A supplier to builders of electrical test machines needs a six-axis industrial arm with a sensing tool. Its customers build the arm into their own test stands. There it moves a cooled magnetic sensor (a SQUID, 13 mm across and 14 mm high) along a live power conductor to map the current. Some customers will later fit tools of their own.

The sensor works only in liquid nitrogen, hangs upright while it scans, and is disturbed by metal close to it. An operator fills the tool by hand, at most once a shift. The conductor is straight. It runs 630 mm from the arm's first axis, with its top 550 mm above a concrete floor, and 1,600 mm of it is scanned, centred on the arm. The tool passes 20 mm above it.

The stand is in a dry, slightly dusty hall. The control cabinet is supplied separately. The arm must hold its load when power fails, and its tool face must be ISO 9409-1-40-4-M6.

About 200 are built a year, by an arm builder with a machining and assembly shop. It has no hardened dies for casting or pressing metal.

| Need | Target |
|---|---|
| Payload | 6 kg, centred up to 150 mm beyond the tool face |
| Reach, first axis to wrist centre | at least 1,150 mm |
| Turn about the first axis | at least ±150° |
| Axis speeds, floor to tool | 165, 165, 175, 350, 340, 520 °/s |
| Repeatability at the tool face | ±0.2 mm |
| Supply | 200 V three-phase, 4.25 kW of motors |
| Mass, complete | at most 250 kg |
| Footprint on the floor | at most 520 × 520 mm |
| Sensor's face to the tool's outside | at most 15 mm |
| Sensor to the arm's tool face | at least 600 mm |
| One filling | at least 8 h |

The designer's answer:

**A long tool sets the arm's height**

The sensor must hang at least 600 mm below the tool face, and its holder must open for filling. The tool comes out 715 mm long, so with 95 mm from wrist centre to tool face the wrist runs 550 + 20 + 715 + 95 = 1,380 mm above the floor. At the scan's ends it is √(630² + 800²) = 1,018 mm from the first axis.

The shoulder stands 160 mm forward of that axis and 450 mm above the arm's foot. The upper arm is 600 mm; the wrist lies 525 mm along and 128 mm above the elbow axis, 540 mm away. Bolted to the floor, the arm would have to span √(858² + 930²) = 1,265 mm from its shoulder, and it has 1,140. A 572 mm pedestal cuts this to 930 mm. At mid-scan the elbow folds to about 132° of its 165°.

The pedestal is welded from four posts and eight rails of 76.2 mm square tube with 3.2 mm walls, between 19 mm plates. The shoulder's 1,000 N m peak alone, over 414 mm between the outer anchor rows, pulls 2.4 kN on a row.

**One-sided links, with the elbow motor at the elbow**

A parallel linkage would keep the elbow motor low, but adds joints and restricts folding. The motor weighs 3.1 kg, so at the elbow it costs 3.1 × 9.81 × 0.6 = 18 N m at the shoulder. I accept that.

The upper arm passes beside the elbow, which lets the forearm fold. The price is twist: about 31 kg of elbow, forearm, wrist and payload, 105 mm off the arm's middle, gives 32 N m. A hollow box section with 8 mm walls carries it: at its narrowest the shear is 32,000/(2 × 5,400 × 8) = 0.4 MPa, less than a hundredth of A356's shear yield.

**What the three large axes must hold**

The worst static case is the arm stretched level with 6 kg. With estimated link masses, the shoulder holds 9.81 × (19 × 0.25 + 15 × 0.62 + 7 × 0.98 + 3 × 1.14 + 6 × 1.385) = 320 N m. The elbow holds about 91 N m.

These axes get two-stage cycloidal reducers, whose angular-contact bearings carry the links directly. The shoulder unit is rated 412 N m and the elbow unit 167 N m, both 121 to 1. At 165°/s the 1.5 kW shoulder motor turns at 27.5 × 121 = 3,330 rpm.

The waist motor can't stand on its axis, because the cables rise there. It stands behind, and drives a hollow reducer through 22 and 74 teeth. The total is 32.54 × 74/22 = 109 to 1, so 4.8 N m becomes 525 N m before losses, and about 410 after them.

**A wrist that the leads can pass**

The three wrist axes use strain-wave units, which are compact and have their output bearing built in. Held level, the sensing tool would load them more than the 6 kg case does: about 3.3 kg, centred 0.54 m from the bend axis, gives 17.5 N m. Its 15° tilt limit keeps that to 17.5 × sin 15° = 4.5 N m, but the units can bear it level too. The 6 kg case gives 6 × 9.81 × 0.245 = 14.4 N m. The roll axis is rated 34 N m and the bend axis 28 N m.

The roll unit is hollow, with its motor beside it on a toothed belt. The bend motor lies inside the forearm, 141 mm behind its axis, also on a belt; mounted on the axis, it would stick out of the fork's side. The last motor stands inside the wrist box. A thin ball bearing supports the wrist's far side but floats axially, so the reducer alone locates the wrist.

**Cold, close to the conductor, and far from metal**

Three 11.1 mm aluminium rods, 642 mm long, hang the cryostat. A single large tube would be stiffer but would close off the filling neck. The rod length follows from the probe: it must rise 317 mm to leave the neck, and its cap then stops 36 mm short of the upper plate.

Metal near the sensor would carry eddy currents, so the inner vessel and the outer nose are phenolic laminate. From sensor to outside there are 1.5 mm of nitrogen, a 3 mm floor, a 3 mm vacuum gap half filled with insulation, and a 4 mm nose: 11.5 mm.

The vessel holds 240 cm³. About 220 cm³ of that lie above the sensor, which must stay covered: 220 × 0.81 g × 199 J/g = 35 kJ, or 1.2 W over 8 h. The laminate neck conducts about 0.1 W. The rest is allowed for radiation, which multilayer insulation has to keep down.

**Castings, plate and bar at 200 a year**

Sand patterns suit this volume and need no metal dies. Base and turret are grey iron, since weight there loads no lifting axis. Upper arm, elbow and forearm are A356: each kilogram at the elbow costs 6 N m at the shoulder. The castings have draft, cored rooms and machining stock on their joint faces. Both upper-arm hubs are cut in one set-up, which keeps their axes parallel.

Brackets, thin flat covers and tool plates are laser-cut. Wrist and elbow cover are milled from 6061. The two large covers are ABS drawn over male tools.

**Leads through turning joints**

Outside cables would be simpler at the waist but would wrap round the base. Instead, eleven loose leads rise through a 32 mm bore on the waist axis, after one slack turn in the base. Shoulder and elbow are passed by loops close to their axes. Six small leads go through the roll unit in a fixed guard tube. The sensor's lead stays outside, with coiled slack, and is tied to the arm cables' sleeve at the shoulder.

**Stops just past the controlled range**

The waist stops at ±171.3°, past its ±170° range. At 800 N m the stop dog takes 800/0.123 = 6.5 kN and stays elastic, with at most 6,500 × 44/1,281 = 223 MPa in its neck against S355's 355 MPa; in a crash at speed it bends and is replaced. Shoulder and elbow each have one urethane-sleeved pin, struck from either side.

**Bought parts, assembly and service**

Motors with brakes and absolute encoders, reducers, belts, bearing and connectors are bought. The waist unit joins turret to base first; then come shoulder drive, upper arm, the elbow with its drives, forearm and wrist. Pilots centre the links and diamond pins clock them. Gauge holes at each joint restore its zero after service.

The roll belt is fitted and tensioned through a window under the motor hood. The bend motor comes out on its slack leads. Each wrist motor has keyed plugs.

**Check against the brief**

- Payload: static torque is within the ratings, with 320 of 412 N m at the shoulder, 91 of 167 at the elbow and 14.4 of 28 at the bend axis; at full speed, to be tested.
- Reach: met, 1,300 mm. The 1,600 mm scan is within reach at its ends and its middle.
- Waist turn: met, ±170°.
- Speeds: to be tested. The bend axis needs 5,670 rpm from its motor, nearly twice the rated 2,980 rpm; the makers' speed limits for motor and reducer must be checked first.
- Repeatability: to be tested.
- Supply: met; the motors add up to 4.25 kW at 200 V.
- Mass: met by estimate, 220 kg.
- Footprint: met, 460 mm square.
- Sensor to outside: met, 11.5 mm, and under 12.5 mm after the 310 mm stem has shrunk by up to 0.3%.
- Sensor to tool face: met, 689 mm.
- Eight hours on a filling: to be tested.
- Tool face: met; threads, pin hole, recess and pilot follow ISO 9409-1-40-4-M6. The pilot is 49.98 mm, in the middle of h8; at 49.96 mm it would lie 0.001 mm below the limit of 49.961 mm.
- Holding without power: every motor has a spring-applied brake; to be tested under load.
- Dusty hall: not shown. The large reducers' shafts and the thin bearing are sealed and the belts covered, but the motors' protection class must still be specified.
- Live conductor: open. The tool's nearest bare metal passes 63 mm above it; the buyer must state the voltage, so that this gap and the tool's earthing can be settled before release.

The weak spots stay open. The rods are slender: together they give 36EI/L³ = 7 N/mm, so the 2.4 kg below them sways at about 9 Hz and needs time to settle after a stop. The buyer must say how much sway and waiting a scan allows; if tests show more, the rods must be thicker. This tool limits the bend axis to ±114°, and its open nitrogen bath and lead limit tilt and twist. Tipped too far, a full vessel spills liquid nitrogen, which burns anyone beside it. It scans and is filled upright, so the controller, in its separate cabinet, must be given a safety-rated limit that stops the arm when this tool leans more than 15°. At that angle, gas caught under the inner lid lifts the liquid of a full vessel about 12 mm in the neck, and the vent is 170 mm up. Before release the limit must be set, and tested with a full vessel. The insulation's aluminised film passes under the sensor, and the aluminium ring that holds the cryostat is about 39 mm from it. At mid-scan the pedestal's steel top plate is about 440 mm away. The disturbance from all three must be measured. The roll axis twists its leads ±180° over an estimated 340 mm, so their life must be tested.

design.py (build123d, millimetres) builds the pieces and their assembly, and ends with product, the parts list, where each made piece names the folder of its shop programs. Part 1 of 5:

FILE: design.py
"""Six-axis 6 kg industrial arm on a welded pedestal, carrying a nitrogen cryostat with a SQUID sensor."""
import math
from bisect import bisect
from collections import namedtuple
from functools import cache
from itertools import accumulate

from build123d import *


X, Y, Z = Vector(1, 0, 0), Vector(0, 1, 0), Vector(0, 0, 1)
UP = (Align.CENTER, Align.CENTER, Align.MIN)
DOWN = (Align.CENTER, Align.CENTER, Align.MAX)
PITCH = {3: 0.5, 4: 0.7, 5: 0.8, 6: 1, 7: 0.5, 8: 1.25, 10: 1.5, 12: 1.75, 14: 1.5, 16: 2}
CLEAR = {3: 3.4, 4: 4.5, 5: 5.5, 6: 6.6, 8: 9, 10: 11, 12: 13.5, 16: 17.5}  # ISO 273, medium
LEAD_IN = 0.5  # chamfer at the mouth of every seat
EDGE_BREAK = 0.4  # chamfer on cut edges that a hand meets
SLIP, SPIGOT_SLIP = 0.04, 0.12  # come off a pilot, and off the large reducers' spigots
PRESS = 0.07  # goes onto a pressed shaft
TIGHT, STEEL_TIGHT = 0.03, 0.02  # come off a reamed hole that alone holds a dowel, in castings or aluminium, and in steel
PUSH = 0.02  # comes off the thin bearing's shaft, g6
BEARING_TIGHT = 0.02  # comes off the thin bearing's seat, M7
BOND = 0.1  # comes off a spigot that is set in epoxy
RETAINED = 0.03  # goes onto a reamed hole whose pin is set in retaining compound
DRAFT = 1.5
STOCK = 3  # left on a cast face that is machined

# Like holes: kind (drill, tap, ream, sink, pocket or seat), the way their mouths look, the mouths, diameter, depth.
Holes = namedtuple("Holes", "kind out at d depth")
# A turned outline: (radius, z) up the outside, and up the inside if it is hollow.
Turned = namedtuple("Turned", "outside inside")
Gear = namedtuple("Gear", "module teeth width")
Servo = namedtuple("Servo", "side pilot pilot_h pcd screw flange stator brake encoder shaft shaft_l shoulder key end_screw tapped")
Cycloid = namedtuple("Cycloid", "od length spigot spigot_l pcd count screw grip hub proud hub_pcd hub_count hub_screw dowel")
Dowel = namedtuple("Dowel", "d length")
Connector = namedtuple("Connector", "shell pitch flange screws ring back cable")
Lead = namedtuple("Lead", "d socket in_socket in_bundle")
Clip = namedtuple("Clip", "d band screw")
Angle = namedtuple("Angle", "width foot upright")


def on(origin, out):
    """The plane through origin that looks along out."""
    return Plane(origin, x_dir=Y if abs(out.X) > 0.9 else X, z_dir=out)


def bolt_circle(centre, out, pcd, count, start=0):
    angles = [math.radians(start + 360 * k / count) for k in range(count)]
    return [tuple(on(centre, out).from_local_coords((pcd / 2 * math.cos(a), pcd / 2 * math.sin(a)))) for a in angles]


def corners(half, z):
    return [(half, half, z), (-half, half, z), (-half, -half, z), (half, -half, z)]


def dowel_hole(dowel, centre, out, pcd, count, depth=0, under=0):
    """Clocks a link to its reducer: on the bolt circle, midway between the first two screws"""
    return Holes("ream", out, bolt_circle(centre, out if sum(out) > 0 else -out, pcd, 1, 180 / count), dowel.d - under, depth or dowel.length / 2 + 1)


def zero_hole(mouth, out):
    """Each axis has one on either side of its joint. A gauge with two pins enters both at the mastering angle: J1, J4 and J6 at 0, the others at 90 degrees."""
    return Holes("ream", out, [mouth], 4, 5)


def clip_eye(clip):
    """The middle of a P-clip's loop, from the foot of its screw."""
    return 0, clip.d / 2 + clip.band / 2 + 2, clip.d / 2 + CLIP_WALL


SHOULDER_X, SHOULDER_Z = 160, 450
UPPER_ARM_L = 600
ELBOW_RISE = 128
FOREARM_L = 525
FLANGE_DROP = 95
WAIST_TURN, ARM_LEAN, FOREARM_DIP = -56, 45, 18

# ---- Bought drives
J1_SERVO = Servo(100, 95, 3, 115, 8, 10, 130, 42, 30, 16, 48, 25, 5, 5, False)
J2_SERVO = Servo(130, 110, 4, 145, 8, 12, 102, 37, 26, 22, 45, 5, 6, 6, False)
J3_SERVO = Servo(80, 70, 3, 90, 6, 8, 86, 36, 26, 16, 40, 5, 5, 5, False)
J4_SERVO = Servo(60, 50, 2, 70, 4, 7, 56, 28, 20, 10, 27, 13.5, 3, 4, True)
J5_SERVO = J4_SERVO._replace(shaft_l=16, shoulder=2.5)
J6_SERVO = Servo(40, 30, 2.5, 46, 3, 5, 56, 28, 20, 8, 22, 3, 3, 3, False)
END_THREAD, END_WASHER_T = 15, 2  # a screw in each shaft's end draws its gear, pulley or cam against the shoulder
SOCKET_RISE, SOCKET_L, SOCKET_DEPTH, SOCKET_WALL, LATCH_LEDGE = 5, 14, 4, 1.5, (2, 0.6)  # on the servos
LARGE_PLUG, SMALL_PLUG = (18, 14), (12, 8)  # wide and high: straight on J1 to J3, angled on J4 to J6
J1_UNIT = Cycloid(220, 50, 184, 7, 202, 8, 8, 40, 150, 6, 120, 6, 10, Dowel(10, 30))
J2_UNIT = Cycloid(196, 26, 160, 18, 178, 12, 8, 17, 140, 32, 104, 6, 12, Dowel(10, 30))  # 76 long
J3_UNIT = Cycloid(150, 27, 122, 16, 136, 12, 6, 20, 104, 22, 72, 6, 10, Dowel(8, 24))  # 65 long
HUB_GAP, HUB_PILOT = 2, 4  # between a reducer's case and the link that it carries; length of the carrier's fit in that link
J4_DOWEL, J5_DOWEL, J6_DOWEL = Dowel(5, 16), Dowel(4, 10), Dowel(3, 8)
DIAMOND_LAND, DIAMOND_WAIST = 0.2, 0.7  # of a diamond pin's diameter
CASE_START = 15  # angle of the first case screw at J2 and J3
SUN_TOP = 21  # from the seat of the J2 or J3 case to the end of its input gear
INPUT_SEALS, INPUT_SEAL_T = {"J2": (6.7, 10), "J3": (5.7, 9)}, 1  # a bonded seal under each input gear's screw keeps the grease out of the keyway and the motor
RING_CORD, RING_GROOVE, RING_AT = 2, (2.7, 1.6), 3.5  # O-ring in each spigot
J4_OD, J4_FLANGE, J4_BODY, J4_DEPTH, J4_PCD = 124, 9, 90, 36, 112  # hollow strain-wave unit 25
J4_HUB, J4_HUB_Z, J4_HUB_PCD, J4_BORE = 76, 17, 57, 29
J4_INPUT, J4_INPUT_Z, J4_INPUT_PCD = 42, 42, 35.5
J5_OD, J5_FLANGE, J5_BODY, J5_PCD, J5_HUB, J5_HUB_Z, J5_HUB_PCD = 90, 8, 70, 81, 50, 15, 32  # flat strain-wave unit 20
J6_FLANGE, J6_LENGTH, J6_SPIGOT, J6_SPIGOT_H, J6_HUB, J6_HUB_PCD, J6_PILOT = 15, 43, 68, 3, 64, 56.5, 20
J6_CAM_L, J6_PORT = 22, 8  # the cam's end screw is driven through a plugged port in the output
PULLEY_TEETH, PULLEY_HUB, PULLEY_RIM, PULLEY_FACE, PULLEY_SEAT = 40, 6, 1.2, 10.3, 14
BELT_PITCH, BELT_W, BELT_CORD, GROOVE_H = 3, 9, 0.38, 1.28  # HTD 3M: the cord runs this far above a pulley's tips
BELT_MIDDLE = PULLEY_HUB + PULLEY_RIM + PULLEY_FACE / 2
BELT_TEETH, J4_BELT_TEETH, J4_PULLEY_TEETH = 134, 110, 60


def pitch_radius(teeth):
    return teeth * BELT_PITCH / math.tau


def belt_span(belt, driven):
    """From the motor's pulley to the driven one, by the teeth of belt and driven pulley."""
    free, step = (belt - (PULLEY_TEETH + driven) / 2) * BELT_PITCH, pitch_radius(driven - PULLEY_TEETH)
    return (free + math.sqrt(free ** 2 - 8 * step ** 2)) / 4


BELT_SPAN = belt_span(BELT_TEETH, PULLEY_TEETH)

# ---- Harness
POWER = Connector(34.9, 1.41, 39.7, 31.75, 41, 35, 20)  # threaded miniature shell 22, insert 22-95
SIGNAL = Connector(31.75, 1.41, 36.5, 29.36, 38, 31, 13)  # shell 20, insert 20-41: neither plug fits the other's socket
ARM_CABLES = ((11, -4.5), (8, 6))  # power and signal for J3 to J6: diameter, and place beside the middle of the pair
LARGE_LEADS, J3_LEADS, SMALL_LEADS = (8, 4, 5), (6, 4, 5), (4, 3, 4)  # winding, brake and encoder
WAIST_LEADS = {  # loose torsion-rated leads, 23.5 across as a bundle
    "arm power": Lead(ARM_CABLES[0][0], POWER, (4, 2), (-4, 5)), "arm signal": Lead(ARM_CABLES[1][0], SIGNAL, (2.5, -1), (5.5, 5.5)),
    "J1 winding": Lead(LARGE_LEADS[0], POWER, (-6, 0.5), (-3, -7)), "J2 winding": Lead(LARGE_LEADS[0], POWER, (-1.5, -6), (5, -6)),
    "J1 brake": Lead(LARGE_LEADS[1], POWER, (-5, 6), (-8.5, -5)), "J2 brake": Lead(LARGE_LEADS[1], POWER, (4.5, -6.5), (9.5, -1.5)),
    "J1 encoder": Lead(LARGE_LEADS[2], SIGNAL, (-2, 3.5), (-9, -0.5)), "J2 encoder": Lead(LARGE_LEADS[2], SIGNAL, (-4, -1), (2.5, 0)),
    "earth": Lead(3.5, POWER, (-1.5, 6), (-5.5, -2)), "lamp": Lead(3, POWER, (7.5, -4.5), (10, 2)), "battery": Lead(2.5, SIGNAL, (-3, -4.5), (-0.5, -2.5))}
WRIST_LEADS, LEAD_GRIP = SMALL_LEADS * 2, 0.4  # J5's and J6's; comes off each rubber bore or tie that holds a lead
WRIST_BUNCH = [(0.5, -3.5), (-3, -3), (3.5, -0.5), (-3.5, 0.5), (0, 0), (1.5, 3)]  # 11 across
CLIP_D, CLIP_TAB = 24, 1.6
CLIP_EYE = (0, CLIP_D / 2 + 11, CLIP_D / 2 + 4)
HARNESS_CLIP, LEAD_CLIP, CONDUIT_CLIP = Clip(22, 15, 6), Clip(10, 12, 5), Clip(6, 12, 5)  # those round a bundle are a size under it, and squeeze it
CLIP_WALL, CLIP_SPACER = 2.3, 10  # band and lining

# ---- Stops of J2 and J3: one sleeved pin each, struck from either side just past the controller's limits
STOP_D, STOP_SEAT, STOP_FREE, BUFFER_BORE, BUFFER_D = 22, 40, 50, 21.4, 34
STOP_PIN = Turned([(STOP_D / 2 - 1, -STOP_SEAT), (STOP_D / 2 + 0.02, 2 - STOP_SEAT), (STOP_D / 2 + 0.02, STOP_FREE - 1), (STOP_D / 2 - 1, STOP_FREE)], [])

# ---- Pedestal
PLATE_T = 19.05
FRAME_W, TUBE_W, TUBE_WALL, TUBE_R, POST_L = 350, 76.2, 3.175, 5, 534
RAIL_L, POST_AT = FRAME_W - 2 * TUBE_W, (FRAME_W - TUBE_W) / 2
FLOOR_PLATE_W, TOP_PLATE_W, PLATE_R = 460, 362, 6
PEDESTAL_H = POST_L + 2 * PLATE_T
BASE_BOLT_AT, ANCHOR_AT, FOOT_W, LOCATING_PIN = 135, 207, 310, 10
FOOT_EDGE = FOOT_W / 2 - 2  # milled, and pushed against the pins
FLOOR_PLATE = {"anchor holes": Holes("drill", Z, [(a * p, b * q, PLATE_T) for p, q in ((ANCHOR_AT, BASE_BOLT_AT), (BASE_BOLT_AT, ANCHOR_AT)) for a, b, _ in corners(1, 0)], 18, PLATE_T)}
TOP_PLATE = {
    "base threads": Holes("tap", Z, corners(BASE_BOLT_AT, PLATE_T), 16, PLATE_T),
    "pin holes": Holes("ream", Z, [(FOOT_EDGE + LOCATING_PIN / 2, y, PLATE_T) for y in (-125, 125)], LOCATING_PIN, PLATE_T)}
EDGE_THREAD = {"clip thread": Holes("tap", Y, [(80, TOP_PLATE_W / 2, PLATE_T / 2)], 5, 10)}  # holds the sensor's conduit under the middle of its sweep
TUBE_VENT = {"vent": Holes("drill", Y, [(0, TUBE_W / 2, 0)], 4, TUBE_WALL)}
TAG_THREADS = {"tag threads": Holes("tap", -Y, [(x, -TUBE_W / 2, z) for x in (-8, 20) for z in (-28, 14)], 4, TUBE_WALL)}

# ---- Base
FOOT_T, FOOT_RELIEF, FOOT_PAD, BOLT_SEAT = 18, 3, 72, 16
DRUM_R, DRUM_H, BASE_H, BASE_TOP_R, BASE_WALL, BASE_DECK = 142, 186, 205, 119, 10, 24
BOX_X, BOX_W, BOX_H = -178, 136, 182  # connector box
WINDOW_W, WINDOW_H, WINDOW_R, WINDOW_Z = 76, 116, 12, 100
DENT_W, DENT_H, DENT_R, DENT_X, DENT_Y, DENT_Z = 56, 30, 7, 36, 128, 134
PANEL_T, PANEL_W, PANEL_H, SOCKET_PITCH, SOCKET_Y, SOCKET_TAIL = 3.04, 122, 156, 64, -12, 30
PANEL_SCREWS = [(y, z) for y in (-52, 52) for z in (-70, 0, 70)]
STOP_R, FILLER_R, FILLER_Z = 123, 126, 184
WAIST_PIN, WAIST_PIN_SEAT = Dowel(16, 80), 61  # at the 21 kN that bend the stop dog it bears on the iron with 110 MPa
STOP_BOSS_R, BOSS_DRAFT = 24, 1.1  # a full boss round the pin runs down to the foot as a rib
# J1's grease goes in on the turret's deck, down through the reducer, and out by a port in its carrier and a way in the base
DRAIN_OUT, DRAIN_R, DRAIN_D, DRAIN_Z = X.rotate(Axis.Z, 135), 64, 6, 192
DRAIN_BOSS_AT, DRAIN_BOSS_R, DRAIN_RING, DRAIN_RING_SEAT, DRAIN_PLUG = 126, 18, (8, 1.5), (11, 1.1), (14, 10)
DRAIN_PORT, DRAIN_MOUTH = DRAIN_OUT * DRAIN_R + Z * (BASE_H - HUB_PILOT), DRAIN_OUT * (DRAIN_BOSS_AT + DRAIN_BOSS_R + 0.5) + Z * DRAIN_Z
RETAINER_T, RETAINER_PCD, RETAINER_BORE = 5, 104, 32
DECK_UNDERSIDE = BASE_H - BASE_DECK + 2
BASE = {
    "carrier seat": Holes("seat", Z, [(0, 0, BASE_H)], J1_UNIT.hub, HUB_PILOT),
    "carrier holes": Holes("drill", Z, bolt_circle((0, 0, BASE_H - HUB_PILOT), Z, J1_UNIT.hub_pcd, J1_UNIT.hub_count), CLEAR[10], BASE_DECK - HUB_PILOT),
    "bolt seats": Holes("pocket", Z, corners(BASE_BOLT_AT, FOOT_T), 30, FOOT_T - BOLT_SEAT),
    "bolt holes": Holes("drill", -Z, corners(BASE_BOLT_AT, 0), CLEAR[16], FOOT_T),
    "dowel hole": dowel_hole(J1_UNIT.dowel, (0, 0, BASE_H - HUB_PILOT), Z, J1_UNIT.hub_pcd, J1_UNIT.hub_count, BASE_DECK - HUB_PILOT),
    "zero hole": zero_hole((0, STOP_R + STOP_BOSS_R + 2, 125), Y),
    "stop hole": Holes("ream", Z, [(0, STOP_R, BASE_H)], WAIST_PIN.d + RETAINED, WAIST_PIN_SEAT),
    "drain ring seat": Holes("pocket", Z, [DRAIN_PORT], *DRAIN_RING_SEAT),
    "drain port": Holes("drill", Z, [DRAIN_PORT], DRAIN_D, DRAIN_PORT.Z - DRAIN_Z),
    "earth seat": Holes("pocket", Z, [(FILLER_R, 0, BASE_H)], 26, BASE_H - FILLER_Z),
    "earth thread": Holes("tap", Z, [(FILLER_R, 0, FILLER_Z)], 10, 12),
    "panel threads": Holes("tap", -X, [(BOX_X, y, WINDOW_Z + z) for y, z in PANEL_SCREWS], 5, 9)}
DRAIN_RECESS = 7  # the taper plug bites only where the rib is full
DRAIN = {
    "drain recess": Holes("drill", DRAIN_OUT, [DRAIN_MOUTH], 15, DRAIN_RECESS),
    "drain way": Holes("drill", DRAIN_OUT, [DRAIN_MOUTH], 9, DRAIN_BOSS_AT + DRAIN_BOSS_R - DRAIN_R + 4),
    "drain thread": Holes("tap", DRAIN_OUT, [DRAIN_MOUTH - DRAIN_OUT * DRAIN_RECESS], DRAIN_PLUG[0], 14)}
RETAINER_THREADS = {"retainer threads": Holes("tap", -Z, bolt_circle((0, 0, DECK_UNDERSIDE), Z, RETAINER_PCD, 2, 90), 4, 8)}
LUG_AT, LUG_T = (-50, -29, DECK_UNDERSIDE), 0.8  # protective earth
LUG_THREAD = {"lug thread": Holes("tap", -Z, [LUG_AT], 5, 9)}
BASE_THROAT, BASE_BACK_FACE = 88, 142

# ---- Turret
TURRET_Z = BASE_H + HUB_GAP + J1_UNIT.length
TURRET_DRAFT, DECK_Z, PAD_Z, GEAR_ROOM = 2, 311, 315, 28
GEAR_ROOM_FLAT, GEAR_ROOM_CORNER = 70, 12  # the room is flat on the stop dog's side, so that the dog's dowels stand in full iron
SHOULDER_R, COLUMN_X, TURRET_FACE, TURRET_WALL = 106, 34, 50, 10
J2_MOTOR_Y = 5
SEAM_Y, SEAM_KNEE, SEAM_ANGLE, SEAM_GAP = -33, 404, 30, 1.5
COVER_Z, COVER_CREASE, COVER_END, COVER_T = 312, -108, -174, 2
COVER_SCREWS = {1: (SHOULDER_X + SHOULDER_R, -49, SHOULDER_Z), -1: (COLUMN_X, -66, 418)}  # front and back, where a driver passes the J1 motor
ENTRY_Y, ENTRY_Z, ENTRY_D = -16, 474, 25  # the leads go in through the column, so that the cover comes off free
COLUMN_ENTRY = {"cable entry": Holes("drill", -X, [(COLUMN_X, ENTRY_Y, ENTRY_Z)], ENTRY_D, TURRET_WALL + 3)}
J1_PINION, J1_WHEEL = Gear(1.5, 22, 15), Gear(1.5, 74, 12)
BACKLASH = 0.08
J1_MOTOR_X = -J1_PINION.module * (J1_PINION.teeth + J1_WHEEL.teeth) / 2
J1_WHEEL_Z, J1_WHEEL_PCD, J1_SLEEVE, J1_GUARD_D = TURRET_Z + 9, 63, 50, 38
# The dog hangs clear of the reducer. Its neck bears the waist's peak torque; in a crash it bends, takes up the energy in about 10 mm, and is renewed.
DOG_Y, DOG_T, DOG_Z, DOG_SCREWS = -111, 15.88, 209, (219, 275)
DOG_TIP, DOG_NECK, DOG_HEAD, DOG_L = (16, 17), (22, 44), (72, 50), 88  # width, and height above its end
DOG_DOWEL, DOG_DOWEL_SEAT, DOG_DOWELS, SHOE_T = Dowel(16, 45), 30, [(x, 279) for x in (-22, 22)], 2.5
DOG_PLAY = 0.5  # its dowels only take shear, so that any dog fits any turret
LAMP_AT, EYE_AT = (205, 38, 540), (SHOULDER_X, 14, 550)  # the eye lifts the folded arm alone, off its pedestal
BOARD_W, BOARD_H, BOARD_T, BOARD_AT, BOARD_LIFT = 76, 46, 1.6, (103, 353), 10
BOARD_HOLES = [(x, y) for x in (-33.5, 33.5) for y in (-18.5, 18.5)]
CELL_AT, CELL_HOLES = (-26, 5), [(2.75, 6), (49.23, -6)]  # AA holder, and its fixing holes from its first pin
BOARD_PLUGS = [(x, -12) for x in (7, 16, 25)]  # to the encoders of J3 to J6, of J1 and of J2
DECK_CLIP_AT = (-7, 68, 307)
J2_STOP_AT = (95, 54, 325)
DECK_LUG_AT = (-8, 42, PAD_Z)  # earths the turret past the waist's bearing
HARNESS_BRACKET, HARNESS_BRACKET_AT, HARNESS_CLIPS_Z = Angle(45, 34, 80), (8.5, -22, PAD_Z), (45, 70)  # anchors the harness over the waist axis
HARNESS_FOOT = {"screw holes": Holes("drill", -Z, [(24, y, 0) for y in (-14, 8)], CLEAR[6], 5)}
HARNESS_THREADS = {"clip threads": Holes("tap", -X, [(0, clip_eye(HARNESS_CLIP)[1] - HARNESS_BRACKET_AT[0], z) for z in HARNESS_CLIPS_Z], 6, 5)}
J1_NIPPLE_AT, J1_VENT_AT, J2_VENT_AT = (-45, 66, 306), (-45, -66, 306), (SHOULDER_X, J2_MOTOR_Y, SHOULDER_Z - 73)  # grease in and out
J2_MOTOR_AT, J2_AT, J1_MOTOR_AT = (SHOULDER_X, J2_MOTOR_Y, SHOULDER_Z), (SHOULDER_X, TURRET_FACE, SHOULDER_Z), (J1_MOTOR_X, 0, PAD_Z)
TURRET = {
    "J1 spigot seat": Holes("seat", -Z, [(0, 0, TURRET_Z)], J1_UNIT.spigot, J1_UNIT.spigot_l + 1),
    "J1 seal seat": Holes("seat", -Z, [(0, 0, TURRET_Z + GEAR_ROOM)], 72, 8),
    "J1 case threads": Holes("tap", -Z, bolt_circle((0, 0, TURRET_Z), Z, J1_UNIT.pcd, J1_UNIT.count, 22.5), 8, 17),
    "J1 motor seat": Holes("seat", Z, [J1_MOTOR_AT], J1_SERVO.pilot, 4),
    "pinion way": Holes("pocket", -Z, [(J1_MOTOR_X, 0, TURRET_Z + GEAR_ROOM)], 39, PAD_Z - TURRET_Z - GEAR_ROOM),
    "guard seat": Holes("seat", -Z, [(0, 0, TURRET_Z + GEAR_ROOM + 8)], J1_GUARD_D, PAD_Z - TURRET_Z - GEAR_ROOM - 7),
    "J1 motor threads": Holes("tap", Z, bolt_circle(J1_MOTOR_AT, Z, J1_SERVO.pcd, 4, 45), 8, 17),
    "J2 spigot seat": Holes("seat", Y, [J2_AT], J2_UNIT.spigot, J2_UNIT.spigot_l + 1),
    "J2 case threads": Holes("tap", Y, bolt_circle(J2_AT, Y, J2_UNIT.pcd, J2_UNIT.count, CASE_START), 8, 15),
    "J2 motor face": Holes("pocket", -Y, [(SHOULDER_X, J2_MOTOR_Y - STOCK, SHOULDER_Z)], 180, STOCK),
    "J2 motor seat": Holes("seat", -Y, [J2_MOTOR_AT], J2_SERVO.pilot, 6),
    "J2 seal seat": Holes("seat", -Y, [(SHOULDER_X, J2_MOTOR_Y + 6, SHOULDER_Z)], 52, 8),
    "J2 shaft way": Holes("pocket", -Y, [(SHOULDER_X, J2_MOTOR_Y + 14, SHOULDER_Z)], 44, 16),
    "J2 motor threads": Holes("tap", -Y, bolt_circle(J2_MOTOR_AT, Y, J2_SERVO.pcd, 4, 45), 8, 15),
    "board seats": Holes("pocket", -Y, [(BOARD_AT[0] + x, J2_MOTOR_Y - STOCK - 2, BOARD_AT[1] + z) for x, z in BOARD_HOLES], 10, STOCK + 2),
    "board threads": Holes("tap", -Y, [(BOARD_AT[0] + x, J2_MOTOR_Y, BOARD_AT[1] + z) for x, z in BOARD_HOLES], 3, 7),
    "lamp seat": Holes("pocket", Z, [Vector(LAMP_AT) + Z * 14], 26, 14),
    "eye seat": Holes("pocket", Z, [Vector(EYE_AT) + Z * 7], 32, 7),
    "lamp thread": Holes("tap", Z, [LAMP_AT], 8, 15.5),
    "eye thread": Holes("tap", Z, [EYE_AT], 10, 19),
    "bracket threads": Holes("tap", Z, [Vector(HARNESS_BRACKET_AT) + (y, -x, 0) for x, y, _ in HARNESS_FOOT["screw holes"].at], 6, 13),
    "stop seat": Holes("pocket", Y, [Vector(J2_STOP_AT) + Y * 26], BUFFER_D + 2, 26),
    "stop hole": Holes("ream", Y, [J2_STOP_AT], STOP_D, STOP_SEAT + 1),
    "J1 zero hole": zero_hole((0, J1_UNIT.od / 2, TURRET_Z + 13), Y),
    "J2 zero hole": zero_hole((SHOULDER_X, TURRET_FACE - 6, SHOULDER_Z + SHOULDER_R - 1), Z),
    "dog dowel holes": Holes("ream", -Y, [(x, DOG_Y, z) for x, z in DOG_DOWELS], DOG_DOWEL.d - TIGHT, DOG_DOWEL_SEAT + 1),
    "clip seat": Holes("pocket", Z, [(*DECK_CLIP_AT[:2], DECK_Z)], 26, DECK_Z - DECK_CLIP_AT[2]),
    "clip thread": Holes("tap", Z, [DECK_CLIP_AT], 6, 12),
    "lug thread": Holes("tap", Z, [DECK_LUG_AT], 5, 9),
    "grease seats": Holes("pocket", Z, [(x, y, DECK_Z) for x, y, _ in (J1_NIPPLE_AT, J1_VENT_AT)], 16, DECK_Z - J1_VENT_AT[2]),
    "J1 grease threads": Holes("tap", Z, [J1_NIPPLE_AT, J1_VENT_AT], 6, 10),
    "J1 grease ways": Holes("drill", Z, [J1_NIPPLE_AT, J1_VENT_AT], 5, 22),
    "J2 vent thread": Holes("tap", -Y, [J2_VENT_AT], 6, 10),
    "J2 vent": Holes("drill", -Y, [J2_VENT_AT], 5, 27),
    "dog thread": Holes("tap", -Y, [(0, DOG_Y, DOG_SCREWS[1])], 8, 11.5)}
J1_PINION_BLANK = Turned([(17.5, 0), (18, 0.5), (18, 14.5), (17.5, 15), (14, 15), (14, 23.5), (13.5, 24)], [(8.5, 0), (8, 0.5), (8, 23.5), (8.5, 24)])
J1_WHEEL_BLANK = Turned([(56.5, 0), (57, 0.5), (57, 11.5), (56.5, 12)], [(25.5, 0), (25, 0.5), (25, 11.5), (25.5, 12)])
J1_WHEEL_HOLES = {"screw holes": Holes("drill", Z, bolt_circle((0, 0, J1_WHEEL.width), Z, J1_WHEEL_PCD, 4), CLEAR[5], J1_WHEEL.width)}
J1_GUARD = Turned([(18, -115), (18.5, -114.5), (18.5, -22), ((J1_GUARD_D + PRESS) / 2, -20), ((J1_GUARD_D + PRESS) / 2, 0), (21, 0), (21, 2.5), (20.5, 3)], [(17, -115), (16, -114), (16, 1), (18, 3)])

# ---- Upper arm: x along it. Rows: x, half width, inner face, outer face, fullness outside and inside
ARM_PARTING, ARM_WALL, ARM_OUTER, ARM_HUB_R, ARM_TIP_R = 112, 8, 155, 104, 70
ARM_ROWS = [(x, -w, w, y0, y1, n, ARM_PARTING) for x, w, y0, y1, n in [
    (-ARM_HUB_R, 104, 70, 152, (2.8, 7)), (45, 100, 64, 151, (3.2, 7)), (120, 86, 62, 145, (4.5, 7)), (220, 67, 65, 142, (6, 7)), (330, 53, 68, 141, (6, 7)),
    (420, 49, 69, 140, (6, 7)), (480, 53, 69, 141, (6, 6)), (545, 64, 88, 149, (5, 5)), (UPPER_ARM_L + ARM_TIP_R, 70, 100, 152, (4, 5))]]
ARM_ROOM_END, ARM_BOSS_R = 495, 66
CORE_HOLE_D, CORE_HOLES_X, HARNESS_HOLES_X, HEAD_SINK = 32, (168, 452), (215, 385), 7
J3_FACE = 80  # of the elbow's lug
J2_HUB_Y, J3_HUB_Y = TURRET_FACE + J2_UNIT.length + HUB_GAP, J3_FACE + J3_UNIT.length + HUB_GAP
J2_SEAT_Y, J3_SEAT_Y = TURRET_FACE + J2_UNIT.length + J2_UNIT.proud, J3_FACE + J3_UNIT.length + J3_UNIT.proud  # the carriers reach into the hubs
J2_WASHER, J3_WASHER = (13, 24, 2.5), (10.5, 20, 2)  # ISO 7089, hardened
EAR_OUTLINE, EAR_Y = [(538, 80, 8), (512, 46, 8), (558, 50, 8)], (100, 128)  # the J3 stop strikes an ear on either edge
BACK_EAR_OUTLINE, BACK_EAR_Y = [(110, 99, 8), (90, 74, 8), (152, 66, 8)], (82, 116)  # meets the J2 stop squarely, and keeps the arm off the harness on the deck
ARM_CLIPS = [(122, 144, CLIP_EYE[1]), (478, 141, CLIP_EYE[1])]
ARM_CONDUIT_CLIPS = [(163, 144, -20), (492, 142, -20)]
HARNESS_HOLES_Y = (138, 136.4)  # middle of the wall
UPPER_ARM = {
    "J2 face": Holes("pocket", -Y, [(0, 56, 0)], 2 * ARM_HUB_R + 6, J2_HUB_Y - 56),
    "J2 carrier room": Holes("pocket", -Y, [(0, J2_HUB_Y, 0)], J2_UNIT.hub + 11, J2_SEAT_Y - HUB_PILOT - J2_HUB_Y),
    "J2 carrier seat": Holes("seat", -Y, [(0, J2_SEAT_Y - HUB_PILOT, 0)], J2_UNIT.hub, HUB_PILOT),
    "J2 dowel hole": dowel_hole(J2_UNIT.dowel, (0, J2_SEAT_Y, 0), -Y, J2_UNIT.hub_pcd, J2_UNIT.hub_count),
    "J3 face": Holes("pocket", -Y, [(UPPER_ARM_L, 72, 0)], 170, J3_HUB_Y - 72),
    "J3 carrier room": Holes("pocket", -Y, [(UPPER_ARM_L, J3_HUB_Y, 0)], J3_UNIT.hub + 11, J3_SEAT_Y - HUB_PILOT - J3_HUB_Y),
    "J3 carrier seat": Holes("seat", -Y, [(UPPER_ARM_L, J3_SEAT_Y - HUB_PILOT, 0)], J3_UNIT.hub, HUB_PILOT),
    "J3 dowel hole": dowel_hole(J3_UNIT.dowel, (UPPER_ARM_L, J3_SEAT_Y, 0), -Y, J3_UNIT.hub_pcd, J3_UNIT.hub_count),
    "J2 zero hole": zero_hole((0, ARM_PARTING - 8, ARM_HUB_R), Z),
    "J3 zero hole": zero_hole((UPPER_ARM_L, ARM_PARTING + 5, ARM_TIP_R), Z),
    "J2 screw holes": Holes("drill", Y, bolt_circle((0, ARM_OUTER, 0), Y, J2_UNIT.hub_pcd, 6), CLEAR[12], ARM_OUTER - J2_SEAT_Y),
    "J3 screw holes": Holes("drill", Y, bolt_circle((UPPER_ARM_L, ARM_OUTER, 0), Y, J3_UNIT.hub_pcd, 6), CLEAR[10], ARM_OUTER - J3_SEAT_Y),
    "J2 head seats": Holes("pocket", Y, bolt_circle((0, ARM_OUTER, 0), Y, J2_UNIT.hub_pcd, 6), J2_WASHER[1] + 2, HEAD_SINK + J2_WASHER[2]),
    "J3 head seats": Holes("pocket", Y, bolt_circle((UPPER_ARM_L, ARM_OUTER, 0), Y, J3_UNIT.hub_pcd, 6), J3_WASHER[1] + 2, HEAD_SINK + J3_WASHER[2]),
    "clip seats": Holes("pocket", Y, [(x, y + 5, z) for x, y, z in ARM_CLIPS + ARM_CONDUIT_CLIPS], 30, 5),
    "clip threads": Holes("tap", Y, ARM_CLIPS, 6, 10.5),
    "conduit threads": Holes("tap", Y, ARM_CONDUIT_CLIPS, 5, 11)}

# ---- Elbow: x along the forearm, from J3
LUG_R, LUG_TOP, J3_MOTOR_Y = 77, 98, 29
J3_STOP_AT = (55, J3_FACE, 75)
ARM_RELIEF_AT, ARM_RELIEF_D, ARM_RELIEF_DEPTH = (-12, 87, 103), 50, 12  # the case's back corner clears the upper arm over the whole stroke of the buffer
CASE_L, CASE_FLOOR, CASE_RIM, CASE_COVER_T = 84, 12, 15, 12
CASE_OUTLINE = [(0, 0, 84), (-45, 58, 24), (-146, 32, 12), (-146, -32, 12), (-45, -58, 24)]  # y, z, radius, about J4
CASE_SCREWS = [(y, s * z) for y, z in ((-148, 35), (-96, 56), (-43, 74), (23, 73), (70, 31)) for s in (1, -1)]
COVER_DOWEL, COVER_DOWELS_Y, COVER_DOWEL_DEPTH, COVER_SLOT_L = Dowel(5, 12), (-150, 76), 6, 7  # the one far from J4 stands in a slot of the cover
BACK_Y, BACK_Z, BACK_T, BACK_EDGE = (-146, 56), (-50, 90), 13, 5  # the flange that the hood sits on
HOOD_L, HOOD_T, HOOD_RIM, HOOD_DRAFT, HOOD_HOLE = 112, 1.5, 12, 3, 25
HOOD_SCREWS = [(BACK_Y[0] + 6, 78), (BACK_Y[1] - 6, 78), (BACK_Y[1] - 6, -38), (BACK_Y[0] + 6, -38)]
HOOD_SIDE_ENTRY, HOOD_TOP_ENTRY, HOOD_SLOT = (-20, 48), (-20, -50), 12.7  # open to the rim, so that the hood slides off its cables
J4_MOTOR_Y = -belt_span(J4_BELT_TEETH, J4_PULLEY_TEETH)
J4_PLATE, J4_PLATE_SLOTS = ((-35, 50), (-35.5, 46)), [(39, -30), (39, 38), (-20, 38)]  # y and z about the motor
# The case's floor is open over both pulleys, so that the J4 belt is fitted, tensioned and checked in sight, from under the hood
J4_WINDOWS, J4_WINDOW_R = [((J4_MOTOR_Y - 32, J4_MOTOR_Y + 35), (-30, 30)), ((J4_MOTOR_Y, 0), (-25, 30))], 35
J4_GUARD_D, GUARD_PLATE_T, GUARD_BOSS_R, GUARD_SCREWS = 25, 12.7, 19, [(-18, 45), (-2, 45)]  # an arm over the window carries the guard tube
# The arm's cables end in a terminal block on a shelf under the hood: three tiers of 14 poles, with 30 of free room before either face
SHELF, SHELF_Y, SHELF_Z = Angle(32, 36, 96), -10, clip_eye(LEAD_CLIP)[2] + CLIP_SPACER
BLOCK_ENDS, BLOCK_H, BLOCK_SCREWS, SHELF_CLIP = (10, 94), 40, (14, 90), 35  # along the shelf
SHELF_FOOT = {"screw holes": Holes("drill", -Z, [(z - SHELF_Z, y - SHELF_Y, 0) for y, z in GUARD_SCREWS], CLEAR[5], 5)}
SHELF_THREADS = {
    "block threads": Holes("tap", -X, [(0, 0, z) for z in BLOCK_SCREWS], 4, 5),
    "clip thread": Holes("tap", -X, [(0, -clip_eye(LEAD_CLIP)[1] - SHELF_Y, SHELF_CLIP)], 5, 5)}
GUARD_PLATE = {
    "screw holes": Holes("drill", Z, [(-y, z, GUARD_PLATE_T) for y, z in GUARD_SCREWS], CLEAR[5], GUARD_PLATE_T),
    "guard seat": Holes("ream", Z, [(0, 0, GUARD_PLATE_T)], J4_GUARD_D, GUARD_PLATE_T)}
J3_CLIPS = [(0, HOOD_TOP_ENTRY[1] - clip_eye(LEAD_CLIP)[1], ELBOW_RISE + 62), (-STOCK, -76, 70)]  # hold J3's leads under the hood and over their motor
ELBOW_CONDUIT_AT = (66, 82, ELBOW_RISE)
J3_VENT_AT, ELBOW_CLIP_AT = (-47, J3_MOTOR_Y, -20), (44, 83.2, ELBOW_RISE)
BRACKET_Z, BRACKET_T, BRACKET_W, BRACKET_H, BRACKET_FOOT, BRACKET_X = ELBOW_RISE + 87, 4.76, 76, 30, 34, 22
GUIDE_D, GUIDE_Y, GUIDE_Z = 48, -22, 46  # cable eye on the bracket
J3_MOTOR_AT, J3_AT, J4_MOTOR_AT = (0, J3_MOTOR_Y, 0), (0, J3_FACE, 0), (0, J4_MOTOR_Y, ELBOW_RISE)
ELBOW = {
    "J3 spigot seat": Holes("seat", Y, [J3_AT], J3_UNIT.spigot, J3_UNIT.spigot_l + 1),
    "J3 case threads": Holes("tap", Y, bolt_circle(J3_AT, Y, J3_UNIT.pcd, J3_UNIT.count, CASE_START), 6, 17),
    "J3 motor seat": Holes("pocket", -Y, [J3_MOTOR_AT], J3_SERVO.pilot, 6),  # back-bored; the lead-in is on the motor
    "J3 seal seat": Holes("seat", Y, [(0, J3_FACE - J3_UNIT.spigot_l - 1, 0)], 47, 18),
    "J3 shaft way": Holes("pocket", Y, [(0, J3_FACE - J3_UNIT.spigot_l - 19, 0)], 43, 22),
    "J3 motor threads": Holes("tap", -Y, bolt_circle(J3_MOTOR_AT, Y, J3_SERVO.pcd, 4, 45), 6, 14),
    "J3 vent thread": Holes("tap", -Y, [J3_VENT_AT], 6, 10),
    "J3 vent": Holes("drill", -Y, [J3_VENT_AT], 5, 35),
    "arm relief": Holes("pocket", Y, [ARM_RELIEF_AT], ARM_RELIEF_D, ARM_RELIEF_DEPTH),
    "clip seat": Holes("pocket", Y, [Vector(ELBOW_CLIP_AT) + Y * 4], 26, 4),
    "conduit seat": Holes("pocket", Y, [Vector(ELBOW_CONDUIT_AT) + Y * 4], 32, 4),
    "clip thread": Holes("tap", Y, [ELBOW_CLIP_AT], 6, 10),
    "conduit thread": Holes("tap", Y, [ELBOW_CONDUIT_AT], 5, 10),
    "lead clip threads": Holes("tap", -X, J3_CLIPS, 5, 10),
    "stop hole": Holes("ream", Y, [J3_STOP_AT], STOP_D, STOP_SEAT + 1),
    "zero hole": zero_hole((-LUG_R, J3_FACE - 6, 0), -X),
    "guard threads": Holes("tap", -X, [(0, y, ELBOW_RISE + z) for y, z in GUARD_SCREWS], 5, CASE_FLOOR + 2),
    "plate threads": Holes("tap", -X, [(0, J4_MOTOR_Y + y, ELBOW_RISE + z) for y, z in J4_PLATE_SLOTS], 4, 8.5),
    "hood threads": Holes("tap", -X, [(0, y, ELBOW_RISE + z) for y, z in HOOD_SCREWS], 4, 8),
    "cover threads": Holes("tap", X, [(CASE_L, y, ELBOW_RISE + z) for y, z in CASE_SCREWS], 5, 12),
    "dowel holes": Holes("ream", X, [(CASE_L, y, ELBOW_RISE) for y in COVER_DOWELS_Y], COVER_DOWEL.d, 8),
    "bracket threads": Holes("tap", Z, [(BRACKET_X + 24, y, BRACKET_Z) for y in (-25, 15)], 5, 9.5)}
ELBOW_COVER = {  # z out of the case
    "reducer seat": Holes("seat", -Z, [(0, 0, 0)], J4_BODY, CASE_COVER_T + 1),
    "rim holes": Holes("drill", -Z, [(y, z, 0) for y, z in CASE_SCREWS], CLEAR[5], CASE_COVER_T),
    "reducer holes": Holes("drill", -Z, bolt_circle((0, 0, 0), Z, J4_PCD, 6, 30), CLEAR[5], CASE_COVER_T),
    "zero hole": zero_hole((0, CASE_OUTLINE[0][2], 5), Y),
    "dowel hole": Holes("ream", -Z, [(COVER_DOWELS_Y[1], 0, 0)], COVER_DOWEL.d, COVER_DOWEL_DEPTH)}
J4_PULLEY_R, J4_PULLEY_FACE, J4_PULLEY_L, J4_PULLEY_RECESS = pitch_radius(J4_PULLEY_TEETH) - BELT_CORD, 14, 28, 3
J4_PULLEY = Turned([(J4_PULLEY_R - 0.5, 0), (J4_PULLEY_R, 0.5), (J4_PULLEY_R, J4_PULLEY_FACE - 0.5), (J4_PULLEY_R - 0.5, J4_PULLEY_FACE), (24, J4_PULLEY_FACE), (24, 30.5), (23.5, 31)],
                   [(21.5, 0), (21.5, J4_PULLEY_RECESS), (J4_BORE / 2, J4_PULLEY_RECESS), (J4_BORE / 2, J4_PULLEY_L), (J4_INPUT / 2, J4_PULLEY_L), (J4_INPUT / 2, 30.5), (21.5, 31)])
J4_PULLEY_HOLES = {"screw holes": Holes("drill", -Z, bolt_circle((0, 0, J4_PULLEY_RECESS), Z, J4_INPUT_PCD, 6), CLEAR[3], J4_PULLEY_L - J4_PULLEY_RECESS)}
J4_GUARD = Turned([(11.5, -117), (12, -116.5), (12, -15), ((J4_GUARD_D + PRESS) / 2, -13), ((J4_GUARD_D + PRESS) / 2, 0), (15, 0), (15, 2.5), (14.5, 3)], [(10.5, -117), (10, -116.5), (10, 1), (12, 3)])

# ---- Forearm: x along it, from the wrist centre
NECK_X = CASE_L + J4_HUB_Z - 3 - FOREARM_L
NECK_D, NECK_FLANGE, NECK_THROAT, NECK_BACK_FACE = 96, 15, 40, 68
V_RING_SEAT, V_RING_OD, V_RING_W, V_RING_STEP = 86, 98, 9, 7  # V-ring V-85A
NECK_ROWS = [(x, -h, h, -w, w, n, 0) for x, h, w, n in [(-400, 47, 47, 2), (-330, 45, 45, 2), (-270, 45, 44, 2.2), (-215, 48, 42, 2.8), (-150, 52, 36, 3.5)]]
FORK_GAP, FORK_ROOT, FORK_WALL, FORK_WINDOW = 80, -99, 7, 70
BELT_FACE, BELT_FLOOR, CABLE_FACE, CABLE_FLOOR, SIDE_COVER_T = -78, -56, 64, 50, 3.04
BELT_OUTLINE = [(0, 0, 56), (-152, 35, 21), (-192, 17, 20), (-192, -17, 20), (-152, -35, 21)]  # x, z, radius
CABLE_OUTLINE = [(0, 0, 37), (-110, 25, 20), (-180, 25, 20), (-180, -25, 20), (-110, -25, 20)]
BELT_RIM, CABLE_RIM = 9.5, 7.5
CABLE_WINDOW = [(-111, 33, 4), (-180, 27, 10), (-180, -27, 10), (-111, -33, 4)]  # cored out into the corners at the fork's root, so that they freeze with the walls
BELT_COVER_SCREWS = [(x, s * z) for x, z in ((-204, 26), (-155, 51), (-100, 51), (-45, 51), (13, 49), (44, 26)) for s in (1, -1)]
CABLE_COVER_SCREWS = [(x, s * z) for x, z in ((-180, 41.5), (-110, 41.5), (-45, 36.5), (20, 26.5)) for s in (1, -1)]
BELT_COVER_PLUGS = {
    "plug threads": Holes("tap", Z, [(x, 0, SIDE_COVER_T) for x in (-186, 27)], 5, SIDE_COVER_T),
    "small plug thread": Holes("tap", Z, [(-22, -10, SIDE_COVER_T)], 3, SIDE_COVER_T)}
CORD_CLIP_AT, CORD_CLIP_EYE, CORD_CLIP_T = (-185, -20), (9.5, 2.7), 2.6  # holds the sensor's coiled cord on the cable cover
CORD_CLIP_THREAD = {"clip thread": Holes("tap", -Z, [(*CORD_CLIP_AT, 0)], 4, SIDE_COVER_T)}
MOTOR_PLATE_T, MOTOR_PLATE_SLOTS = 4.76, [(x, z) for x in (-8, 20) for z in (-38.5, 38.5)]
MOTOR_PLATE_OUTLINE = [(27, 41, 3), (-14, 41, 3), (-28, 29, 3), (-28, -29, 3), (-14, -41, 3), (27, -41, 3)]
MOTOR_SEAT = [(30, 38, 7), (-13, 38, 7), (-29, 27, 7), (-29, -27, 7), (-13, -38, 7), (30, -38, 7)]
LEAD_CLAMP_AT, LEAD_CLAMP_SCREWS, LEAD_CLAMP_T, LEAD_PITCH = (-97, CABLE_FLOOR + 2, 11), 20, 2, 4.5
LEAD_PAD, PAD_SQUEEZE = (12, 29, 8), 1  # the clamp's rubber: long, wide and high; the saddle is this much lower
LEAD_BUSH_D, LEAD_BUSH_L, LEAD_BUSH_X = 73, 20, -242  # it grips each of the wrist's leads in a bore of its own, and ends J4's twist
BUSH_BORES = sorted(bolt_circle((0, 0, 0), Z, 18, 6, 45), key=lambda p: p[1])
NECK_FLARE, NECK_FLARE_X, NECK_FLARE_L, NECK_FLARE_ANGLE = (62, 78, 18), -178, 42, 9  # the bore follows the neck where it turns square, for an even wall
FORK_LID_T, FORK_LID_SCREWS = 1.52, 44
J5_SEAT_Y, TRUNNION_D, TRUNNION_PCD = BELT_FLOOR + J5_FLANGE, 43, 50
FOREARM = {
    "J4 hub seat": Holes("seat", -X, [(NECK_X, 0, 0)], J4_HUB, 3),
    "J4 screw holes": Holes("drill", -X, bolt_circle((NECK_X + 3, 0, 0), X, J4_HUB_PCD, 8), CLEAR[5], NECK_FLANGE),
    "J4 dowel hole": dowel_hole(J4_DOWEL, (NECK_X + 3, 0, 0), -X, J4_HUB_PCD, 8, under=TIGHT),
    "J4 zero hole": zero_hole((NECK_X + 12, 0, NECK_D / 2), Z),
    "J5 zero hole": zero_hole((CABLE_OUTLINE[0][2] + 0.5, CABLE_FLOOR - 3, 0), X),
    "J5 flange seat": Holes("pocket", -Y, [(0, BELT_FLOOR - 2, 0)], J5_OD + 1, J5_FLANGE + 2),
    "J5 body seat": Holes("seat", -Y, [(0, J5_SEAT_Y, 0)], J5_BODY, 9),
    "J5 threads": Holes("tap", -Y, bolt_circle((0, J5_SEAT_Y, 0), Y, J5_PCD, 8), 3, 9),
    "plate threads": Holes("tap", -Y, [(x - BELT_SPAN, BELT_FLOOR, z) for x, z in MOTOR_PLATE_SLOTS], 4, 9),
    "belt cover threads": Holes("tap", -Y, [(x, BELT_FACE, z) for x, z in BELT_COVER_SCREWS], 4, 9),
    "trunnion face": Holes("pocket", Y, [(0, CABLE_FLOOR + 2, 0)], 57, 2),
    "trunnion seat": Holes("seat", Y, [(0, CABLE_FLOOR, 0)], TRUNNION_D, 11),
    "trunnion threads": Holes("tap", Y, bolt_circle((0, CABLE_FLOOR, 0), Y, TRUNNION_PCD, 4, 45), 3, 11),
    "clamp threads": Holes("tap", Y, [Vector(LEAD_CLAMP_AT) + Z * s * LEAD_CLAMP_SCREWS for s in (1, -1)], 3, 8),
    "cable cover threads": Holes("tap", Y, [(x, CABLE_FACE, z) for x, z in CABLE_COVER_SCREWS], 3, 7)}
FORK_LID_THREADS = {"lid threads": Holes("tap", X, [(FORK_ROOT, 0, s * FORK_LID_SCREWS) for s in (1, -1)], 4, FORK_WALL)}
BEARING_D, BEARING_OD, BEARING_W = 40, 52, 7
TRUNNION_SHOULDER = -11  # stands clear of the bearing, which floats on the trunnion: the J5 unit alone locates the wrist
TRUNNION = Turned([(19.5, -19), ((BEARING_D - PUSH) / 2, -18.5), ((BEARING_D - PUSH) / 2, TRUNNION_SHOULDER), (21, TRUNNION_SHOULDER), ((TRUNNION_D - SLIP) / 2, TRUNNION_SHOULDER + LEAD_IN), ((TRUNNION_D - SLIP) / 2, 0), (28, 0), (28, 3)],
                  [(16.5, -19), (16, -18.5), (16, 1), (18, 3)])
TRUNNION_HOLES = {"screw holes": Holes("drill", Z, bolt_circle((0, 0, 3), Z, TRUNNION_PCD, 4, 45), CLEAR[3], 3)}

# ---- Wrist: z along J6, from the wrist centre
WRIST_W, WRIST_R, WRIST_BOTTOM, WRIST_TOP, WRIST_CAP_T, WRIST_CAP_EDGE = 76, 4, -39, 69, 6, 2
WRIST_ROOM_L, WRIST_ROOM, WRIST_ROOM_R, WRIST_SCREW_AT = 60, 53, 10, 31
J5_HUB_Y = J5_SEAT_Y + J5_HUB_Z
HATCH_Y, HATCH_Z, HATCH_R = (-19, 19), (2, 66), 6  # in the wrist's back, over the J6 motor's sockets

HATCH_COVER_T, HATCH_COVER_W, HATCH_COVER_Z, HATCH_SCREWS = 1.52, 60, (-4, WRIST_TOP), [(y, z) for y in (-24.5, 24.5) for z in (6, 52)]
WRIST = {
    "J6 spigot seat": Holes("seat", -Z, [(0, 0, WRIST_BOTTOM)], J6_SPIGOT, J6_SPIGOT_H + 0.5),
    "J6 threads": Holes("tap", -Z, corners(WRIST_SCREW_AT, WRIST_BOTTOM), 4, 12),
    "cap threads": Holes("tap", Z, corners(WRIST_SCREW_AT, WRIST_TOP), 3, 9),
    "J5 hub seat": Holes("seat", -Y, [(0, -WRIST_W / 2, 0)], J5_HUB, WRIST_W / 2 + J5_HUB_Y),
    "J5 screw holes": Holes("drill", -Y, bolt_circle((0, J5_HUB_Y, 0), Y, J5_HUB_PCD, 8), CLEAR[4], 7),
    "J5 dowel hole": dowel_hole(J5_DOWEL, (0, J5_HUB_Y, 0), -Y, J5_HUB_PCD, 8, 8, TIGHT),
    "zero hole": zero_hole((WRIST_W / 2, 0, WRIST_BOTTOM + 8), X),  # for J5 and J6
    "hatch threads": Holes("tap", -X, [(-WRIST_W / 2, y, z) for y, z in HATCH_SCREWS], 3, 6),
    "bearing seat": Holes("seat", Y, [(0, WRIST_W / 2, 0)], BEARING_OD - BEARING_TIGHT, BEARING_W),
    "cable way": Holes("pocket", Y, [(0, WRIST_W / 2 - BEARING_W, 0)], 48, 12)}
WRIST_CAP = {
    "screw holes": Holes("drill", Z, corners(WRIST_SCREW_AT, WRIST_CAP_T), CLEAR[3], WRIST_CAP_T),
    "counterbores": Holes("pocket", Z, corners(WRIST_SCREW_AT, WRIST_CAP_T), 6.5, 3.5)}
# The tool flange is ISO 9409-1-40-4-M6: pilot 50 h8, recess 25 H7, dowel 6.
FLANGE_T, FLANGE_RIM_Z, ISO_PCD = 12, 7, 40
TOOL_FLANGE = Turned([(24.5, 0), (24.99, 0.5), (24.99, FLANGE_RIM_Z), (31.5, FLANGE_RIM_Z), (31.5, FLANGE_T), (9.98, FLANGE_T), (9.98, 14), (9.5, 14.5)], [(13, 0), (12.5, 0.5), (12.5, 6), (7, 6), (7, 14.5)])
TOOL_FLANGE_HOLES = {
    "tool threads": Holes("tap", -Z, bolt_circle((0, 0, 0), Z, ISO_PCD, 4, 45), 6, FLANGE_T),
    "dowel hole": Holes("ream", -Z, [(ISO_PCD / 2, 0, 0)], 6, FLANGE_T),
    "J6 dowel hole": dowel_hole(J6_DOWEL, (0, 0, FLANGE_T), Z, J6_HUB_PCD, 8, FLANGE_T - FLANGE_RIM_Z, STEEL_TIGHT),
    "rim holes": Holes("drill", Z, bolt_circle((0, 0, FLANGE_T), Z, J6_HUB_PCD, 8), CLEAR[3], FLANGE_T - FLANGE_RIM_Z)}

# ---- Tool: z up from the flange's face
ADAPTER_T, TOOL_PLATE_D, TOOL_PLATE_T = 5, 140, 9.53
ADAPTER_SPIGOT, TOOL_DOWEL = 20, Dowel(6, 20)  # they centre and clock the tool plate
ADAPTER = Turned([(9.5, -10), ((ADAPTER_SPIGOT - SLIP) / 2, -9.5), ((ADAPTER_SPIGOT - SLIP) / 2, -ADAPTER_T), (39.5, -ADAPTER_T), (40, -4.5), (40, 9), (39, 10)],
                 [(7, -10), (7, 0), (25, 0), (25, 2.5), (25.5, 3), (33, 3), (33, 10)])
ADAPTER_HOLES = {
    "screw holes": Holes("drill", -Z, bolt_circle((0, 0, -ADAPTER_T), Z, ISO_PCD, 4, 45), CLEAR[6], ADAPTER_T),
    "zero hole": zero_hole((40, 0, 0), X),
    "dowel hole": Holes("ream", -Z, [(ISO_PCD / 2, 0, -ADAPTER_T)], 6, ADAPTER_T)}
ROD_D, ROD_L, ROD_R = 11.112, 642, 61
RODS = [(0, -ROD_R), (ROD_R, 0), (0, ROD_R)]  # the fourth side is open for the valve
TIES_Z = (-310, -90)  # hold the sensor's lead to the rear rod
ROD_THREADS = {"top thread": Holes("tap", Z, [(0, 0, ROD_L)], 6, 16), "bottom thread": Holes("tap", -Z, [(0, 0, 0)], 6, 16)}
RING_D, RING_T, NOSE_SPIGOT, JACKET_PCD = 138, 12.7, 80, 102
SINK_D = 13.4  # for ISO 10642 M6
RING_TOP = -ADAPTER_T - TOOL_PLATE_T - ROD_L
TOOL_PLATE = {
    "flange holes": Holes("drill", -Z, bolt_circle((0, 0, 0), Z, ISO_PCD, 4, 45), CLEAR[6], TOOL_PLATE_T),
    "spigot hole": Holes("ream", Z, [(0, 0, TOOL_PLATE_T)], ADAPTER_SPIGOT, TOOL_PLATE_T),
    "dowel hole": Holes("ream", Z, [(ISO_PCD / 2, 0, TOOL_PLATE_T)], TOOL_DOWEL.d, TOOL_PLATE_T),
    "rod holes": Holes("sink", Z, [(x, y, TOOL_PLATE_T) for x, y in RODS], CLEAR[6], TOOL_PLATE_T)}
TOOL_RING = {
    "rod holes": Holes("sink", -Z, [(x, y, 0) for x, y in RODS], CLEAR[6], RING_T),
    "jacket holes": Holes("drill", -Z, bolt_circle((0, 0, 0), Z, JACKET_PCD, 8, 22.5), CLEAR[4], RING_T)}

# ---- Cryostat: z up from the top of the ring
JACKET_D, JACKET_WALL, JACKET_Z, JACKET_L, JACKET_FLANGE_T = 88.9, 3.175, 16, 170, 14
LID_Z, LID_T, VALVE_X = JACKET_Z + JACKET_L, 22, -30
JACKET_BORE = JACKET_D - 2 * JACKET_WALL
JACKET_FIT, LID_FIT = 88, 83.5  # turned on the tube's ends
JACKET = Turned([(43.5, 0), (JACKET_FIT / 2, 0.5), (JACKET_FIT / 2, 20), (JACKET_D / 2, 20.5), (JACKET_D / 2, JACKET_L - EDGE_BREAK), (JACKET_D / 2 - EDGE_BREAK, JACKET_L)],
                [(JACKET_BORE / 2, 0), (JACKET_BORE / 2, JACKET_L - 10.5), (LID_FIT / 2, JACKET_L - 10), (LID_FIT / 2, JACKET_L - 0.5), (LID_FIT / 2 + 0.5, JACKET_L)])
FILL_D, FILL_WALL, FILL_TOP, VENT_Z, VENT_D, VENT_L = 19.05, 2, 270, 237, 5, 30
# The neck is laminate from the cold vessel to a ledge in the lid, and conducts 0.1 W; only the warm part above is steel
COLD_Z, LID_LEDGE = 74, (6, 10)
COLD_L, FILL_Z = LID_Z + LID_LEDGE[0] - COLD_Z, LID_Z + LID_LEDGE[1]
FILL_L = FILL_TOP - FILL_Z
JACKET_FOOT = Turned([(54.5, 0), (55, 0.5), (55, 13.5), (54.5, JACKET_FLANGE_T), (47, JACKET_FLANGE_T), (47, 35), (46, 36)],
                     [(40.5, 0), (NOSE_SPIGOT / 2, 0.5), (NOSE_SPIGOT / 2, JACKET_Z), ((JACKET_FIT + BOND) / 2, JACKET_Z), ((JACKET_FIT + BOND) / 2, 35.5), (44.5, 36)])
JACKET_FOOT_HOLES = {"ring threads": Holes("tap", -Z, TOOL_RING["jacket holes"].at, 4, JACKET_FLANGE_T)}
LID = Turned([(41, -10), ((LID_FIT - BOND) / 2, -9), ((LID_FIT - BOND) / 2, 0), (43.7, 0), (44.5, 0.8), (44.5, 21), (43.5, LID_T), (12, LID_T), (12, 26.5), (11.5, 27)],
             [(10.1, -10), (9.6, -9.5), (9.6, LID_LEDGE[0]), (7.5, LID_LEDGE[0]), (7.5, LID_LEDGE[1]), (9.6, LID_LEDGE[1]), (9.6, 26.5), (10.1, 27)])
LID_HOLES = {
    "pumping way": Holes("drill", Z, [(VALVE_X, 0, LID_T)], 8.5, LID_T + 10),
    "valve thread": Holes("tap", Z, [(VALVE_X, 0, LID_T)], 10, 12),
    "spare threads": Holes("tap", Z, bolt_circle((0, 0, LID_T), Z, 76, 4, 30), 4, 8)}
NOSE_Z, NOSE_R, NOSE_WALL = -58, 30, 4
NOSE = Turned([(47, NOSE_Z, NOSE_R), (47, -RING_T), ((NOSE_SPIGOT - BOND) / 2, -RING_T), ((NOSE_SPIGOT - BOND) / 2, 11), (39.2, 12)], [(0, NOSE_Z + NOSE_WALL), (22, NOSE_Z + NOSE_WALL), (35, -44), (35, 12)])
CUP_Z = NOSE_Z + NOSE_WALL + 3
CUP = Turned([(20, CUP_Z), (30, CUP_Z + 8), (30, 70)], [(0, CUP_Z + 3), (19, CUP_Z + 3), (27, CUP_Z + 9.5), (27, 69.5), (27.5, 70)])  # holds 240 cm3
CUP_LID = Turned([(26.5, 64), (27 - BOND / 2, 64.5), (27 - BOND / 2, 70), (30, 70), (30, 74), (14, 74), (14, 84)], [(7.5, 64), (7.5, COLD_Z), (9.6, COLD_Z), (9.6, 83.5), (10.1, 84)])
WRAP_T = 3  # insulation all round the cold vessel, half as thick under the sensor
WRAP = Turned([(20.5, CUP_Z - WRAP_T / 2), (30 + WRAP_T, CUP_Z + 8), (30 + WRAP_T, COLD_Z)], [(0, CUP_Z), *CUP.outside[:2], (30, COLD_Z)])
# The probe's cap is a stopper, held by its O-ring alone: unplugged, it pulls straight out for filling, and it lifts at about 0.25 bar if the vent ices up
CAP_BORE, CAP_L, CAP_H, CAP_RING, CAP_GROOVE, CAP_GROOVE_Z = 16, 10, 19, (13, 1.5), (13.4, 2), -6.5
CAP_KEY, CAP_KEY_Z, KEY_NOTCH, CAP_SOCKET_Z, PROBE_PLUG_L = Dowel(2, 6), -1.8, (2.381, 3.2), 10, 26  # the key keeps the gradiometer's direction
CAP_SEAT = {"stopper bore": Holes("ream", Z, [(0, 0, FILL_L)], CAP_BORE, CAP_L + 2)}
FILL_HOLES = {"vent hole": Holes("drill", X, [(FILL_D / 2, 0, VENT_Z - FILL_Z)], VENT_D + BOND, 4)}
PROBE_D, PROBE_Z, PROBE_L, SENSOR_D, SENSOR_H = 5, -36, 310, 13, 14
# The sensor slides down a funnel into a seat that centres it in the vessel, and leaves the stem free to shrink; the nitrogen passes by six holes
SEAT_Z, SEAT_T, SEAT_R, SEAT_PLAY = CUP.inside[2][1], 8, CUP.inside[2][0] - BOND / 2, 0.1
SENSOR_SEAT = Turned([(SEAT_R, 0), (SEAT_R, SEAT_T)], [((SENSOR_D + SEAT_PLAY) / 2, 0), ((SENSOR_D + SEAT_PLAY) / 2, 3), (12, SEAT_T)])
SEAT_HOLES = {"nitrogen ways": Holes("drill", Z, bolt_circle((0, 0, SEAT_T), Z, 38, 6), 10, SEAT_T)}
PROBE_CAP = Turned([(7.3, -CAP_L), (CAP_BORE / 2 - 0.05, 0.7 - CAP_L), (CAP_BORE / 2 - 0.05, 0), (9, 0), (9.5, 0.5), (9.5, CAP_H - 1), (8.5, CAP_H)], [])
